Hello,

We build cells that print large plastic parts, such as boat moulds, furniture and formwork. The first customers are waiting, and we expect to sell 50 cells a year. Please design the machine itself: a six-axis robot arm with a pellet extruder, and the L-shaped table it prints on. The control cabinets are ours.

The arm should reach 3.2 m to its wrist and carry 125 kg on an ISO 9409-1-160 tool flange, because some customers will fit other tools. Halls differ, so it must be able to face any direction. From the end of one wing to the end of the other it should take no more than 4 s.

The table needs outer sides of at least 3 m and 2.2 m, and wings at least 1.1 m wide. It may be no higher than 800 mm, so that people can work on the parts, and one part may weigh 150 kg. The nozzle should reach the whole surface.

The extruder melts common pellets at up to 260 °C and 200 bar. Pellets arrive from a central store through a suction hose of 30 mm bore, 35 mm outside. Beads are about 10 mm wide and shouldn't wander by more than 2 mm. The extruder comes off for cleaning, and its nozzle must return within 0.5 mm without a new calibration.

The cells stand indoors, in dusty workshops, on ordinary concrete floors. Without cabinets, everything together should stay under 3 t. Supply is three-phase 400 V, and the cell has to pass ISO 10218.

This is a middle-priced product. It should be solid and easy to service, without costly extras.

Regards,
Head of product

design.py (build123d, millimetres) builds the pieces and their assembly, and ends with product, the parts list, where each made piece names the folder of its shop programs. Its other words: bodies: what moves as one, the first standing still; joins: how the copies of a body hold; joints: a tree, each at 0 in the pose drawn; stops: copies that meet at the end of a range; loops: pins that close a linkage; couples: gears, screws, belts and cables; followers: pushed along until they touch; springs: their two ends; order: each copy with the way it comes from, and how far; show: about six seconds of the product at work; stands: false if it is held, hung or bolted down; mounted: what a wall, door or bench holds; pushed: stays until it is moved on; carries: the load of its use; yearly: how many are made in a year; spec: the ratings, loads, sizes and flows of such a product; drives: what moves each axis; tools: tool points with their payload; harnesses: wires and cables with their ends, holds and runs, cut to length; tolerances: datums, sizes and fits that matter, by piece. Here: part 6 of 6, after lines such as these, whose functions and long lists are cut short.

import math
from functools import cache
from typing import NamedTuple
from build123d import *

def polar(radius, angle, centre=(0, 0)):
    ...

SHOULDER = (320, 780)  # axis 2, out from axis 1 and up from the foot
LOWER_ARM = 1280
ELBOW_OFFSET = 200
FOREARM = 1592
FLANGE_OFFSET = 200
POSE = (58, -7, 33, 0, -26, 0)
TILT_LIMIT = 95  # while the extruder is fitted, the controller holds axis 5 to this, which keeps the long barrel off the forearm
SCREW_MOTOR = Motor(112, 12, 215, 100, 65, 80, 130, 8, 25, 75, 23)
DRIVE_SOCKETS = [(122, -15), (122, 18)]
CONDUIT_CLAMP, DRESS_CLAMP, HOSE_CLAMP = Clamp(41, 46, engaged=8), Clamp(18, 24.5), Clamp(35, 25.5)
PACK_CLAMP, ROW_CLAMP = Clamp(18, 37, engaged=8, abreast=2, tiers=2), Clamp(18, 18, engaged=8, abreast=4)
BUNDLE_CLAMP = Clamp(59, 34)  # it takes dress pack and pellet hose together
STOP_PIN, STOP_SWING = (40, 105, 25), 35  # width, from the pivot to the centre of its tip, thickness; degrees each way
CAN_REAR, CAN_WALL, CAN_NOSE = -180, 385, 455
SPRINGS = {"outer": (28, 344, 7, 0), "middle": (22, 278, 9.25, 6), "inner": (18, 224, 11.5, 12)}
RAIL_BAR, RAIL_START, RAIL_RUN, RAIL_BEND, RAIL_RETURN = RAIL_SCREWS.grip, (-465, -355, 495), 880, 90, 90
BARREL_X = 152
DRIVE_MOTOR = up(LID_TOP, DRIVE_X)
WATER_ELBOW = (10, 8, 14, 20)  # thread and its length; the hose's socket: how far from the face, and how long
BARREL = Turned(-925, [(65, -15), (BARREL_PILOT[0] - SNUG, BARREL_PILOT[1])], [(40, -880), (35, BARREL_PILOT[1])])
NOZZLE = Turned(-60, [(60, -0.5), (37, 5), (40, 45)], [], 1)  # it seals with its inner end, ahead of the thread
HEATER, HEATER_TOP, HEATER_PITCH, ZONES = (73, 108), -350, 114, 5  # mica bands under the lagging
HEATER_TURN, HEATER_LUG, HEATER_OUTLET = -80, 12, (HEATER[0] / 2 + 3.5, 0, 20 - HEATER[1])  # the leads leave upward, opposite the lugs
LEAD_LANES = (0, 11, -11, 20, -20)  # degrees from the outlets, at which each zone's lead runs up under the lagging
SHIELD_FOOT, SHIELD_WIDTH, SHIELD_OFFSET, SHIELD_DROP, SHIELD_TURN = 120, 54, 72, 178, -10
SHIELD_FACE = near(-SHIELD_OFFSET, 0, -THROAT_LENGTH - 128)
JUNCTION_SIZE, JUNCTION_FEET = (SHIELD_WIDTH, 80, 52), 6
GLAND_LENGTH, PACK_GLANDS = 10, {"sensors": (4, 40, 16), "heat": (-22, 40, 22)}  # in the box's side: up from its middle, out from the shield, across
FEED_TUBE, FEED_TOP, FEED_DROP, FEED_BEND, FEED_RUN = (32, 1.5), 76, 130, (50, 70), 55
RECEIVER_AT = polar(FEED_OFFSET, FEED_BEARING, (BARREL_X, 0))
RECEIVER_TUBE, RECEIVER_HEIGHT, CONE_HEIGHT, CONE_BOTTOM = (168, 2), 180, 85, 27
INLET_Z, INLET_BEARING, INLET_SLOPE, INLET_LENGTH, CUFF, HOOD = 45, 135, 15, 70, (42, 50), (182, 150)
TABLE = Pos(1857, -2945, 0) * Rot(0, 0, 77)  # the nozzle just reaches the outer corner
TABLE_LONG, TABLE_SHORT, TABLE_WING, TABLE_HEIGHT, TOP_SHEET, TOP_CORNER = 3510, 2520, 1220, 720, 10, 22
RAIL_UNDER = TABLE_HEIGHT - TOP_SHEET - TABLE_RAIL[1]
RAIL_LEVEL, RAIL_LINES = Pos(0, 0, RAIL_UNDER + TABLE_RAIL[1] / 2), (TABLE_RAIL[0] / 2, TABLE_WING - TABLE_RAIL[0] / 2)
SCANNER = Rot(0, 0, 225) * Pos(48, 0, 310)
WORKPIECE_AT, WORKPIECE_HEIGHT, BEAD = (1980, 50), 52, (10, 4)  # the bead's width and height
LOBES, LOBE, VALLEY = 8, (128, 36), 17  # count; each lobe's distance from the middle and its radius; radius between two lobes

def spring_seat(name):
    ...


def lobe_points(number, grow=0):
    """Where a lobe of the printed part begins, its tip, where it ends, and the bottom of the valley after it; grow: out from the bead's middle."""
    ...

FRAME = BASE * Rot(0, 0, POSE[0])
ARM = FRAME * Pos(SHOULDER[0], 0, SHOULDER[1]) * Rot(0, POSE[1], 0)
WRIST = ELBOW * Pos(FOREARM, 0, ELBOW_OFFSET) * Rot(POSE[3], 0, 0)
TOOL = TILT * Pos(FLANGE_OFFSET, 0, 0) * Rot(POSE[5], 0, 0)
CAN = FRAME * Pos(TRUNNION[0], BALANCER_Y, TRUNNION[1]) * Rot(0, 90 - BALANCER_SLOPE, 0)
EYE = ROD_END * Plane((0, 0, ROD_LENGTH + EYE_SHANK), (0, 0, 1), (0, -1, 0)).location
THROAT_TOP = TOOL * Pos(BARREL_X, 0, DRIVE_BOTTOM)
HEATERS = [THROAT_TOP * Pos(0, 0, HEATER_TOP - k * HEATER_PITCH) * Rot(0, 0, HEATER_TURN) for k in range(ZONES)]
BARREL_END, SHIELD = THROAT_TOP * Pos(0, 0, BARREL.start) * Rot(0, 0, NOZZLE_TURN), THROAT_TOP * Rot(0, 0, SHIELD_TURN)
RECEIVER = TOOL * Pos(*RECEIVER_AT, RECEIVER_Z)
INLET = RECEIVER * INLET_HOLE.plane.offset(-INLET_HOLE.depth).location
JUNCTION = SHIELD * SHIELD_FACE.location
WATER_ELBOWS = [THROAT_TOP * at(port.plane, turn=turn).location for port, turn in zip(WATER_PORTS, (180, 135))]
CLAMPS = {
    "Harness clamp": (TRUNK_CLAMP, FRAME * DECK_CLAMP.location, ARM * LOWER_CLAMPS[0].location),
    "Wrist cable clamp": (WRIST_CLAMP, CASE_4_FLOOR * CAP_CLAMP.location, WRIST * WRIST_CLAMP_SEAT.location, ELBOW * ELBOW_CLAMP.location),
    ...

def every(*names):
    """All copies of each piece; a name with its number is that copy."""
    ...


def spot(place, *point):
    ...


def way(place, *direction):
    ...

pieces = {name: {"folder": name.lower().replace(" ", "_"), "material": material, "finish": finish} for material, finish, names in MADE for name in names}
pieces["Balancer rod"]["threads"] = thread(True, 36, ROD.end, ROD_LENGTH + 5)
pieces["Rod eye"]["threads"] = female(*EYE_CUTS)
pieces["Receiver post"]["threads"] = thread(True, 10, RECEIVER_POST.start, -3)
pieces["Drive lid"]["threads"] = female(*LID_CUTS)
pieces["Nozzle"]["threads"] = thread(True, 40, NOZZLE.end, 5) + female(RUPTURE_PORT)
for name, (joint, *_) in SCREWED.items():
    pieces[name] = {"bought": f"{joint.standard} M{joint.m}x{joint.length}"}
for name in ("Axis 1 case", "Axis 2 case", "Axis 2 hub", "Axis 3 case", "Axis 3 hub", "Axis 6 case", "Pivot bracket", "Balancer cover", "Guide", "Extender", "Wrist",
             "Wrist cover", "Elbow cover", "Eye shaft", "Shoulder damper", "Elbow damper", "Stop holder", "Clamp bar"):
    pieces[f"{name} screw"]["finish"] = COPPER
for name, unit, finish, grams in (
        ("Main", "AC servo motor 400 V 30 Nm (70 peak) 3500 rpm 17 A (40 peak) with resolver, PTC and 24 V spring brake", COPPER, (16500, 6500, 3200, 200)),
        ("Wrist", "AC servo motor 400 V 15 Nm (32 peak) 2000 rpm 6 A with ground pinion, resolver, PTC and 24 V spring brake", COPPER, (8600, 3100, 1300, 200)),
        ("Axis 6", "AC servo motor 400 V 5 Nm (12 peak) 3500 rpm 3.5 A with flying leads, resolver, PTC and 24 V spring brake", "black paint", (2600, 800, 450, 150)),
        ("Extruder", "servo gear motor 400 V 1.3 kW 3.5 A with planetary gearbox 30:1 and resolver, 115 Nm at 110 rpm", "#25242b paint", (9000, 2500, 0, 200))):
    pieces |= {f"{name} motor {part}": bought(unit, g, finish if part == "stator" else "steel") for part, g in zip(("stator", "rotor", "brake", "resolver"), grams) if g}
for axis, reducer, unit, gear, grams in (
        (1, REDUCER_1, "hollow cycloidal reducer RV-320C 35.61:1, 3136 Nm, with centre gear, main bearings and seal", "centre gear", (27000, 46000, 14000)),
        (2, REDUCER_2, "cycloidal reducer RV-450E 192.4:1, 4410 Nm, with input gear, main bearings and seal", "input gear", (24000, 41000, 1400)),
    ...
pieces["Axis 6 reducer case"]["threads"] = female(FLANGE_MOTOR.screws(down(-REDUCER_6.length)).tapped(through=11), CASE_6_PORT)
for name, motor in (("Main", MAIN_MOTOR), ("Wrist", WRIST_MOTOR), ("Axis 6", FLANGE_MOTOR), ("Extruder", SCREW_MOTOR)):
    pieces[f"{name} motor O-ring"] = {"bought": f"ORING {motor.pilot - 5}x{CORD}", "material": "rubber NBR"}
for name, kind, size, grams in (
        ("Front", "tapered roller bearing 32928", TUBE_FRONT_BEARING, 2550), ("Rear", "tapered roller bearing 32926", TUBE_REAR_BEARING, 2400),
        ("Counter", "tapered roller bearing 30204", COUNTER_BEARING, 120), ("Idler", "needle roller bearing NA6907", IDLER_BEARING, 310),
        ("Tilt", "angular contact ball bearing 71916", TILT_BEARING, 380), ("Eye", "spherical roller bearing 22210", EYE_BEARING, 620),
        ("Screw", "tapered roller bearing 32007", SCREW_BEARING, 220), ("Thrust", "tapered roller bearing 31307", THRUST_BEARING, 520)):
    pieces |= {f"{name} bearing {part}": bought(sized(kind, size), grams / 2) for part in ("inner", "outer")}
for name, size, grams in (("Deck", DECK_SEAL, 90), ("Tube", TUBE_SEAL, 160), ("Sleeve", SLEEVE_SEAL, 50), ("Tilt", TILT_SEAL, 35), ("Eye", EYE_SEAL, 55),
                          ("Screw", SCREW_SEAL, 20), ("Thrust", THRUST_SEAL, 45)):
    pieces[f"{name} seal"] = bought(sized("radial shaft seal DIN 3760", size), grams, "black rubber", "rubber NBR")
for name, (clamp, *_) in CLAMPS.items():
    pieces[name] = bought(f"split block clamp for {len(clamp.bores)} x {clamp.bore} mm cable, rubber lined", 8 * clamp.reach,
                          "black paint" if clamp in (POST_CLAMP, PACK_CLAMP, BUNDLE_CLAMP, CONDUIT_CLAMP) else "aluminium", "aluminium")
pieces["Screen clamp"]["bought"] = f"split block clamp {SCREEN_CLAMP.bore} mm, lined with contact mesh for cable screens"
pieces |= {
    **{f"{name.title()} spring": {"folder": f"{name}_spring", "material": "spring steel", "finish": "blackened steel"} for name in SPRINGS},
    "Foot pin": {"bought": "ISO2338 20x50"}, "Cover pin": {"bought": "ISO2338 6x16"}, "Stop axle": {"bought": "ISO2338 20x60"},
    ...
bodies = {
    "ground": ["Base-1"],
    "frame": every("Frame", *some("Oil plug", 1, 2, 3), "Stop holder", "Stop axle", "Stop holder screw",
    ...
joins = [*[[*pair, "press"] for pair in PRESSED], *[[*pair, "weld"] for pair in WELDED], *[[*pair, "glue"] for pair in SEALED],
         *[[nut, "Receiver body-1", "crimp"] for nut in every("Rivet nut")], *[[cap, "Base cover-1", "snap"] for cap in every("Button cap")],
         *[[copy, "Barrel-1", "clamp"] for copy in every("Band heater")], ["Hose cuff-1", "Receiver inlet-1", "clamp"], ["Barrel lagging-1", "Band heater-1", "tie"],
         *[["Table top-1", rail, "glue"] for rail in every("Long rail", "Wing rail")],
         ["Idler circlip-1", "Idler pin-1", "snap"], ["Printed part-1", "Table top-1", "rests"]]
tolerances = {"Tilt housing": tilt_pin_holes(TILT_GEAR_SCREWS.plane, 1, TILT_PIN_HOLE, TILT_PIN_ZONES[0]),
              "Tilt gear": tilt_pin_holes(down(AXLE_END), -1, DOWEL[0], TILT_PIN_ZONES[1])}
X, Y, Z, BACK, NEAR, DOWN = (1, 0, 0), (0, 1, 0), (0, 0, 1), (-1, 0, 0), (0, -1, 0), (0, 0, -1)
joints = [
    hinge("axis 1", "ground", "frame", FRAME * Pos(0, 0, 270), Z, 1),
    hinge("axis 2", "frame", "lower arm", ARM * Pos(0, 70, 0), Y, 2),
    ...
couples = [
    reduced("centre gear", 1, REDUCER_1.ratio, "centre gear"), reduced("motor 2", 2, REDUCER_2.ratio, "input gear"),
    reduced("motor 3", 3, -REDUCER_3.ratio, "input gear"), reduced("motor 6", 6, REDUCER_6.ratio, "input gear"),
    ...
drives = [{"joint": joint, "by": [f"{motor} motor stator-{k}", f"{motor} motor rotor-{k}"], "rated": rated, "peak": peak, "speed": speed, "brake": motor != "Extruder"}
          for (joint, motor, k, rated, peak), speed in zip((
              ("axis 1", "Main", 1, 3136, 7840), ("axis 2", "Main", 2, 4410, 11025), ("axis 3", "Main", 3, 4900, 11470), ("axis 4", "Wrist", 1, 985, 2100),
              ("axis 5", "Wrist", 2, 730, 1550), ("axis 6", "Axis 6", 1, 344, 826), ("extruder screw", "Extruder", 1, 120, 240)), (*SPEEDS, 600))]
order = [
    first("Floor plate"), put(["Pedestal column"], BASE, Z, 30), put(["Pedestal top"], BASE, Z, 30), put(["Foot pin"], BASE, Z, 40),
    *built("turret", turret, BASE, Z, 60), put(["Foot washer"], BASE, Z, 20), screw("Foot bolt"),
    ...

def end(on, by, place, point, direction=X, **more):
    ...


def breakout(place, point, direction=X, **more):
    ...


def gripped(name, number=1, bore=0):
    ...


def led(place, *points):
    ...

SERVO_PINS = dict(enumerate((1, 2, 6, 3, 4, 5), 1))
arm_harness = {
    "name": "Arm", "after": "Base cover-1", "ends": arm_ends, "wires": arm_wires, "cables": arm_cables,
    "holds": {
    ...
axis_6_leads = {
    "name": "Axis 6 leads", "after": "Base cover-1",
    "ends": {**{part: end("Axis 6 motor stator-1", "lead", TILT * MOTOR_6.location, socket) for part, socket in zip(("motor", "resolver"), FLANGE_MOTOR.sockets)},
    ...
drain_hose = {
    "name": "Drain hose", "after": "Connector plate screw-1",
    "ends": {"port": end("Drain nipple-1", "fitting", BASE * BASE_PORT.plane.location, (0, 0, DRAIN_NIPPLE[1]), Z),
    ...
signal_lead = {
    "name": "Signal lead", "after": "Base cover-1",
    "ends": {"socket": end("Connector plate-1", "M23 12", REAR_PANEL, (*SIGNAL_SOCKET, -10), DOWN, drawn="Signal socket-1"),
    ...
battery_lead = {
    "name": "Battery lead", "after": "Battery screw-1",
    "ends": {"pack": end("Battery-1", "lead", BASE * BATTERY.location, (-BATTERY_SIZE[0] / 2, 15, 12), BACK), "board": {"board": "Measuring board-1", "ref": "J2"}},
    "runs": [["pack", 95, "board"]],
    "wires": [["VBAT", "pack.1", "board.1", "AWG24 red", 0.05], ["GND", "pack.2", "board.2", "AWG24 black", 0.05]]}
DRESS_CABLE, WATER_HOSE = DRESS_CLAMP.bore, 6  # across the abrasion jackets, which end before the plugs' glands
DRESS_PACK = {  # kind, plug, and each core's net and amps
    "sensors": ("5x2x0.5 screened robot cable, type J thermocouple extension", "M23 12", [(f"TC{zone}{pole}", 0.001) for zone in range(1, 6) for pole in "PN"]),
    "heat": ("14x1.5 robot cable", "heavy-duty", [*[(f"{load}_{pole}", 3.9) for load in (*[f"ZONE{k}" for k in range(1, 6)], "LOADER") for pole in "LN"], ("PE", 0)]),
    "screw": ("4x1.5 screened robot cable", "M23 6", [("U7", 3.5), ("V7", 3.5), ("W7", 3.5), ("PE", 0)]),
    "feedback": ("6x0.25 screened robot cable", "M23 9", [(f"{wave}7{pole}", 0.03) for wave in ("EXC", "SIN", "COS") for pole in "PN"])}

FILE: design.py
WATER = ("flow", "return")  # the two hoses share the jacket of the thin feedback cable
# The floor pack and the dress pack plug together just inside the lower arm's bottom opening, so each can be changed alone: x of each coupling
COUPLINGS, COUPLING_AT = {"sensors": 105, "heat": 45, "screw": -15, "feedback": -55, "flow": -85, "return": -105}, (-78, 340)
KEYWAY_BEARING = 200  # of the round couplings, so that the pack lies untwisted, with the hose on top
WORLD = Location()


def cable(kind, start, finish, cores, by=None, skip=0, **more):
    """Cores lie on pin 1 and onward, unless the plug has an order of its own; skip: pins at the finish that other cables take."""
    pins = SERVO_PINS.values() if by == "M23 6" else range(1, len(cores) + 1)
    return {"kind": kind, "from": start, "to": finish, **more,
            "cores": [[net, "PE" if by == "heavy-duty" else str(k), str(skip + k), "green-yellow", amps] if net == "PE" else
                      [net, str(k), str(skip + k), "black", amps] for k, (net, amps) in zip(pins, cores)]}


def pack_cables(far_end, terminals=0):
    """The four cables and both water hoses, each from its coupling; terminals: how many each has where all end together."""
    return [*[cable(kind, f"{name} coupling", far_end.format(name), cores, by, k * terminals,
                    d=2 * WATER_HOSE if name == "feedback" else DRESS_CABLE) for k, (name, (kind, by, cores)) in enumerate(DRESS_PACK.items())],
            *[{"kind": "black PU hose 6x4", "d": WATER_HOSE, "from": f"{name} coupling", "to": far_end.format(name)} for name in WATER]]


def couplings(direction, other):
    plugs = {name: {"by": "fitting" if name in WATER else DRESS_PACK[name][1], "keyed": "coded inserts and coloured rings",
                    "row": way(ARM, *polar(1, KEYWAY_BEARING), 0)} for name in COUPLINGS}
    plugs["heat"] |= {"amps": 10, "mm2": 2.5, "row": way(ARM, *X)}
    return {f"{name} coupling": {"at": spot(ARM, x, *COUPLING_AT), "out": way(ARM, *direction), "body": "lower arm",
                                 "mates": f"{other}.{name} coupling", **plugs[name]} for name, x in COUPLINGS.items()}


def to_couplings(clamp, lengths, shared):
    """From each bore of a clamp to its coupling; the feedback cable and the water hoses part where their shared jacket ends."""
    return [{"via": [f"{clamp} feedback", shared, "water fork"], "cover": "sleeve"},
            *[["water fork" if name in ("feedback", *WATER) else f"{clamp} {name}", length, f"{name} coupling"] for name, length in zip(COUPLINGS, lengths)]]


def open_end(place, point, direction, **more):
    return {"by": "open", "at": spot(place, *point), "out": way(place, *direction), **more}


def tied(*via):
    return {"via": list(via), "cover": "white ties"}


def strand(name, *via):
    return {"via": list(via), **({"cover": "sleeve"} if name == "feedback" else {})}


RAIL_TIES = ((-190, (1, 0, 0.1)), (-50, X), (60, X))  # x, and the way the pack lies there
UNDER_RAIL = (RAIL_START[1], RAIL_START[2] - (RAIL_BAR + CONDUIT_CLAMP.bore) / 2 - 1)
LANES = {name: (PACK_CLAMP.height - out, across) for name, (across, out) in zip(DRESS_PACK, PACK_CLAMP.bores)}  # of each cable in the pack: sideways and upward
# One sleeved bundle comes from the extruder's cabinet, and rises from a duct beside the floor plate. Its loop hangs clear of the floor, and serves all of axis 1
floor_pack = {
    "name": "Floor pack",
    "ends": {"cabinet": open_end(WORLD, (-550, -120, 10), (-0.18, 0.08, 0.98)), **couplings(DOWN, "Dress pack")},
    "holds": {**{f"rail {k}": breakout(FRAME, (x, *UNDER_RAIL), along, tie="Guard rail-1") for k, (x, along) in enumerate(RAIL_TIES, 1)},
              "water fork": breakout(ARM, (-35, -72, 175), (-0.55, -0.1, 0.83)),
              **{f"hub {name}": gripped("Pack clamp", bore=k) for k, name in enumerate(DRESS_PACK)}},
    "runs": [{"via": ["cabinet", 2235, *led(WORLD, (-640, -70, 230), (-850, 0, 280), (-1100, -120, 140), (-1070, -380, 70), (-870, -470, 220), (-540, -390, 610)),
                      "rail 1", 140, "rail 2", 110, "rail 3"], "cover": "sleeve"},
             *[strand(name, "rail 3", length, *led(FRAME * Pos(-0.7 * rise, side, 0.7 * rise), (190, -335, 455), (310, -280, 520), (370, -190, 660)), f"hub {name}")
               for (name, (side, rise)), length in zip(LANES.items(), (770, 755, 735, 730))],
             *to_couplings("hub", (245, 240, 235, 105, 182, 188), 150)],
    "cables": pack_cables("cabinet", 20)}
ARCHES = {  # free length from the bar to the post, the way over the elbow, and free length on to where all gather
    "sensors": (1010, [(215, -265, 2150), (310, -375, 2300), (440, -430, 2405)], 316),
    "heat": (1000, [(195, -265, 2150), (265, -375, 2330), (395, -430, 2470)], 397),
    "screw": (1025, [(175, -265, 2150), (210, -375, 2360), (350, -430, 2530)], 486),
    "feedback": (1045, [(155, -265, 2150), (235, -405, 2400), (370, -435, 2590)], 595)}
JACKET_ENDS = {"sensors": (46, -92, -232), "heat": (42, -110, -246)}  # from here the cores go on to the box's glands in glass sleeving
# From the elbow on, the pellet hose is tied into the pack. Each wrist axis has a loop of its own between two clamps, long enough for its whole range:
# for axis 4 under the forearm and back, for axis 5 beside the wrist
dress_pack = {
    "name": "Dress pack",
    "ends": {**couplings(Z, "Floor pack"), "wall": open_end(WORLD, (-1060, -860, 2170), (-0.5, 0.4, 0.77)),
             "inlet": end("Receiver inlet-1", "fitting", INLET, (0, 0, INLET_LENGTH + CUFF[1] / 2), Z, drawn="Hose cuff-1"),
             **{f"{name} end": breakout(THROAT_TOP, point, (0.8, -0.1, -0.6), by="strip", body="extruder") for name, point in JACKET_ENDS.items()},
             **{f"{name} gland": end("Junction box-1", "screw", JUNCTION, (JUNCTION_SIZE[0] / 2 + GLAND_LENGTH, level, out), row=way(JUNCTION), pitch=1)
                for name, (level, out, _) in PACK_GLANDS.items()},
             **{f"{name} end": end(copy, "fitting", place, (WATER_ELBOW[3], 0, WATER_ELBOW[2])) for name, copy, place in zip(WATER, every("Water elbow"), WATER_ELBOWS)},
             **{f"{name} end": end("Extruder motor stator-1", DRESS_PACK[name][1], TOOL * DRIVE_MOTOR.location, (*socket, SCREW_MOTOR.length + 50), Z)
                for name, socket in zip(("screw", "feedback"), DRIVE_SOCKETS)}},
    "holds": {**{f"bar {name}": gripped("Row clamp", bore=k) for k, name in enumerate(DRESS_PACK)},
              **{f"post {name}": gripped("Dress clamp", k) for k, name in enumerate(DRESS_PACK, 1)}, "post hose": gripped("Hose clamp"),
              "water fork": breakout(ARM, (-70, -112, 520), (0, -0.35, 0.94)), "gather": breakout(WORLD, (815, -370, 2275), (0.71, 0.61, -0.35)),
              "neck": gripped("Bundle clamp", 1), "outrigger": gripped("Bundle clamp", 2), "hose fork": breakout(CLAMPS["Bundle clamp"][2], (30, 0, BUNDLE_CLAMP.height)),
              "tool": gripped("Conduit clamp"), "fan": breakout(CLAMPS["Conduit clamp"][1], (25, 0, CONDUIT_CLAMP.height)),
              "shield": breakout(SHIELD, (0, -SHIELD_OFFSET - DRESS_CABLE, -170), (0.5, 0, -0.87), tie="Heat shield-1")},
    "runs": [*to_couplings("bar", (380, 370, 360, 124, 190, 192), 240),
             *[strand(name, f"bar {name}", arch, *led(WORLD, *points), f"post {name}", fall, "gather") for name, (arch, points, fall) in ARCHES.items()],
             # the hose leaves its wall bracket backward, in a bow that gives enough for the whole of axis 2
             ["wall", 3880, *led(WORLD, (-1360, -570, 2290), (-1570, -260, 2000), (-1360, -120, 1610), (-910, -110, 1460), (-480, -180, 1660), (60, -330, 2460)),
              "post hose", 527, "gather"],
             tied("gather", 1490, *led(WORLD, (890, -150, 2170), (900, 100, 2090), (970, 340, 2020), (1130, 420, 1940), (1240, 240, 1890)), "neck",
                  900, *led(WORLD, (1350, -220, 1900), (1490, -400, 1900), (1690, -430, 1880)), "outrigger", 30, "hose fork"),
             ["hose fork", 2110, *led(TOOL, (-190, -20, 210), (-490, 590, 170), (-445, 780, 350), (-390, 590, 530)), "inlet"],
             tied("hose fork", 1765, *led(TOOL, (-130, -50, 175), (-215, 395, -5), (-120, 495, 30), (-25, 395, 65), (-20, 10, 215)), "tool", 25, "fan"),
             *[{"via": ["fan", length, *led(TOOL, (250, y - 65, 350), (320, y - 15, 460)), f"{name} end"], **cover}
               for name, y, length, cover in (("screw", -20, 450, {}), ("feedback", 15, 410, {"cover": "conduit 14"}))],
             ["fan", 550, *led(TOOL, (235, -112, 160), (150, -104, 50), (116, -100, -70)), "shield"],
             *[run for name, jacket, cores in (("sensors", 89, 72), ("heat", 101, 77))
               for run in (["shield", jacket, f"{name} end"], {"via": [f"{name} end", cores, f"{name} gland"], "cover": "grey braid"})],
             *[["fan", length, *led(TOOL, (225, -95, 160), (x, -86, -50)), f"{name} end"] for name, x, length in zip(WATER, (95, 220), (465, 415))]],
    "wires": [[net, f"{name} end.{k}", f"{name} gland.{k}", f"{size} {'green-yellow' if net == 'PE' else 'black'}", amps]
              for name, size in (("sensors", "0.5 mm2 flex"), ("heat", "1.5 mm2 flex 600 V")) for k, (net, amps) in enumerate(DRESS_PACK[name][2], 1)],
    "cables": [*pack_cables("{} end"), {"kind": "white suction hose", "d": HOSE_CLAMP.bore, "from": "wall", "to": "inlet"}]}
# the loader's lead rises behind the pack, and hugs the throat and the feed tube
loader_lead = {
    "name": "Loader lead",
    "ends": {"box": end("Junction box-1", "screw", JUNCTION, (-20, JUNCTION_SIZE[1] / 2, 14), Y, row=way(JUNCTION), pitch=2),
             "head": end("Loader head-1", "lead", RECEIVER * Rot(0, 0, 70), (HOOD[0] / 2, 0, RECEIVER_HEIGHT + 40))},
    "holds": {"tube": breakout(TOOL, (RECEIVER_AT[0], RECEIVER_AT[1] + FEED_TUBE[0] / 2 + 4, 10), Z, tie="Feed tube-1")},
    "runs": [["box", 440, *led(THROAT_TOP, (-50, -62, -195), (-48, 10, -175), (-35, 75, -130), (-38, 122, -30)), "tube", 540, *led(RECEIVER, (40, 100, 0)), "head"]],
    "cables": [cable("3x1.5 robot cable", "box", "head", DRESS_PACK["heat"][2][-3:])]}


def heater_lead(zone):
    """A heater's own leads and its thermocouple's pair, in one glass braid, bent by hand to run down the barrel under the lagging."""
    heater, lane, (radius, _, outlet) = HEATERS[zone - 1], LEAD_LANES[zone - 1], HEATER_OUTLET
    level, side, out = 4 - 1.4 * lane, JUNCTION_SIZE[0] / 2, JUNCTION_FEET + 10
    ends = {"box": end("Junction box-1", "screw", JUNCTION, (side, level, out), row=way(JUNCTION), pitch=2), "heater": end(f"Band heater-{zone}", "lead", heater, HEATER_OUTLET, Z)}
    points = [*led(JUNCTION, (side + 22, level, out - 6), (side + 12, level, -20)), *led(THROAT_TOP, (*polar(radius, HEATER_TURN + lane), SHIELD_FACE.origin.Z + level - 12)),
              *led(heater, (*polar(radius, lane), outlet + 50), (radius, 0, outlet + 25))]
    way_there = [ends["box"]["at"], *points, ends["heater"]["at"]]
    cores = [(f"ZONE{zone}_L", "0.75 mm2 PTFE brown", 3.9), (f"ZONE{zone}_N", "0.75 mm2 PTFE blue", 3.9), ("PE", "0.75 mm2 PTFE green-yellow", 0),
             (f"TC{zone}P", "AWG26 PTFE black", 0.001), (f"TC{zone}N", "AWG26 PTFE white", 0.001)]
    return {"name": f"Heater lead {zone}", "after": "Hose cuff-1", "ends": ends,
            "wires": [[net, f"box.{k}", f"heater.{k}", kind, amps] for k, (net, kind, amps) in enumerate(cores, 1)],
            "runs": [{"via": ["box", round(sum(map(math.dist, way_there, way_there[1:]))) - 4, *points, "heater"], "dressed": True, "cover": "grey braid"}]}


scanner_lead = {
    "name": "Scanner lead",
    "ends": {"scanner": end("Scanner-1", "M12 5", TABLE * SCANNER, (-10, 0, 103), Z), "cabinet": open_end(TABLE, (TABLE_LONG + 60, RAIL_LINES[0], RAIL_UNDER + 7), BACK)},
    "runs": [{"via": ["scanner", 3785, *led(TABLE, (-50, 0, 570), (-15, 20, RAIL_UNDER + 16), *[(x, RAIL_LINES[0], RAIL_UNDER + 8) for x in (150, TABLE_LONG)]), "cabinet"],
              "in": "Long rail-1"}],
    "cables": [cable("yellow 4x0.34 cable", "scanner", "cabinet", [("+24V", 0.3), ("OSSD1", 0.1), ("GND", 0.3), ("OSSD2", 0.1)], d=7)]}
harnesses = [arm_harness, axis_6_leads, signal_lead, battery_lead, drain_hose, floor_pack, dress_pack, loader_lead, scanner_lead, *map(heater_lead, range(1, ZONES + 1))]


# ---------------------------------------------------------------- the show

def nozzle_to(x, y, lift, heading=0, raised=0):
    """Joint moves that shift the nozzle by x, y and lift, with the barrel upright and the flange facing heading; raised then swings the nozzle up."""
    reach = FLANGE_OFFSET + BARREL_X
    wrist_x, wrist_y = polar(-reach, heading, (WRIST.position.X + reach + x, y))
    turn = math.degrees(math.atan2(wrist_y, wrist_x))
    out, rise = math.hypot(wrist_x, wrist_y) - SHOULDER[0], WRIST.position.Z + lift - ARM.position.Z
    span, upper = math.hypot(out, rise), math.hypot(FOREARM, ELBOW_OFFSET)
    lean = math.atan2(out, rise) - math.acos((LOWER_ARM ** 2 + span ** 2 - upper ** 2) / (2 * LOWER_ARM * span))
    dip = math.atan2(LOWER_ARM * math.cos(lean) - rise, out - LOWER_ARM * math.sin(lean)) + math.atan2(ELBOW_OFFSET, FOREARM)
    yaw = math.radians(heading - turn)
    roll = math.atan2(-math.sin(yaw), math.cos(yaw) * math.sin(dip))
    tilt = -math.acos(math.cos(yaw) * math.cos(dip))
    twist = math.atan2(math.sin(yaw) * math.cos(dip), math.sin(dip))
    angles = (turn + POSE[0], *map(math.degrees, (lean, dip - lean, roll, tilt - math.radians(raised), twist)))
    return {f"axis {k + 1}": round(angle - POSE[k], 2) for k, angle in enumerate(angles)}


NOZZLE_AT = (BARREL_END * Pos(0, 0, NOZZLE.start)).position
ON_TABLE = TABLE_HEIGHT + BEAD[1] - NOZZLE_AT.Z
LAYER = [(WORKPIECE_AT[0] + x - NOZZLE_AT.X, WORKPIECE_AT[1] + y, ON_TABLE + WORKPIECE_HEIGHT) for k in range(LOBES) for x, y in lobe_points(k)[1::2]]
SHOW_PATH = [*LAYER, LAYER[0], (0, 0, 350), (-150, -900, 350, -20, 35), (-400, -2000, ON_TABLE + 10, -45), (-270, -1330, ON_TABLE + 10, -30),
             (-130, -670, ON_TABLE + 10, -15), (0, 0, 0)]
show = [{"move": nozzle_to(*point) | {"extruder screw": 120 * (k + 1)}, "seconds": 0.2 if 0 < k <= len(LAYER) else 0.7, "steady": 0 < k <= len(LAYER)}
        for k, point in enumerate(SHOW_PATH)]

product = {
    "name": "Large-format 3D printing robot",
    "yearly": 50,
    "pieces": pieces,
    "bodies": bodies,
    "joins": joins,
    "tolerances": tolerances,
    "joints": joints,
    "loops": [{"between": ["balancer rod", "lower arm"], "at": spot(EYE), "axis": way(FRAME, *Y)}],
    "couples": couples,
    "followers": [{"joint": "stop pin", "between": ["Stop pin-1", "Base-1"], "pushed": True}],
    "stops": [{"joint": "stop pin", "at": side * STOP_SWING, "between": ["Stop pin-1", "Stop holder-1"]} for side in (-1, 1)],
    "springs": [{"copy": f"{name.title()} spring-1", "from": ["balancer rod", spot(CAN, 0, 0, spring_seat(name))], "to": ["balancer", spot(CAN, 0, 0, CAN_WALL)]}
                for name in SPRINGS],
    "drives": drives,
    "tools": [{"on": "Tool disc-1", "at": spot(TOOL), "payload_kg": 125,  # the extruder's 80 kg are part of this load
               "limits": {"axis 5": [side * TILT_LIMIT - POSE[4] for side in (-1, 1)]}}],
    "harnesses": harnesses,
    "order": order,
    "show": show,
    "carries": [{"on": ["Tool disc-1"], "newtons": 1226}, {"on": ["Table top-1"], "newtons": 1500}],
    "stands": False,
    "mounted": every("Floor plate", "Levelling foot"),  # twelve M24 anchors hold the plate; the table only stands on its feet
    "spec": {"grams": 2540000,  # the arm weighs 1750 kg; extruder 80, pedestal 270 and table 440 kg are estimates
             "volts": 400, "mates": [["Tool disc-1", "PCD 160"]], "hot": {copy: 260 for copy in every("Band heater")},
             "loads": [{"in": "Barrel-1", "bar": 200}],
             "flows": [{"of": "plastic pellets", "bar": 0, "in": spot(INLET, 0, 0, INLET_LENGTH - 10),
                        "out": spot(THROAT_TOP, 0, 0, BARREL.start + NOZZLE.start + 3), "bore": 2}]},
}
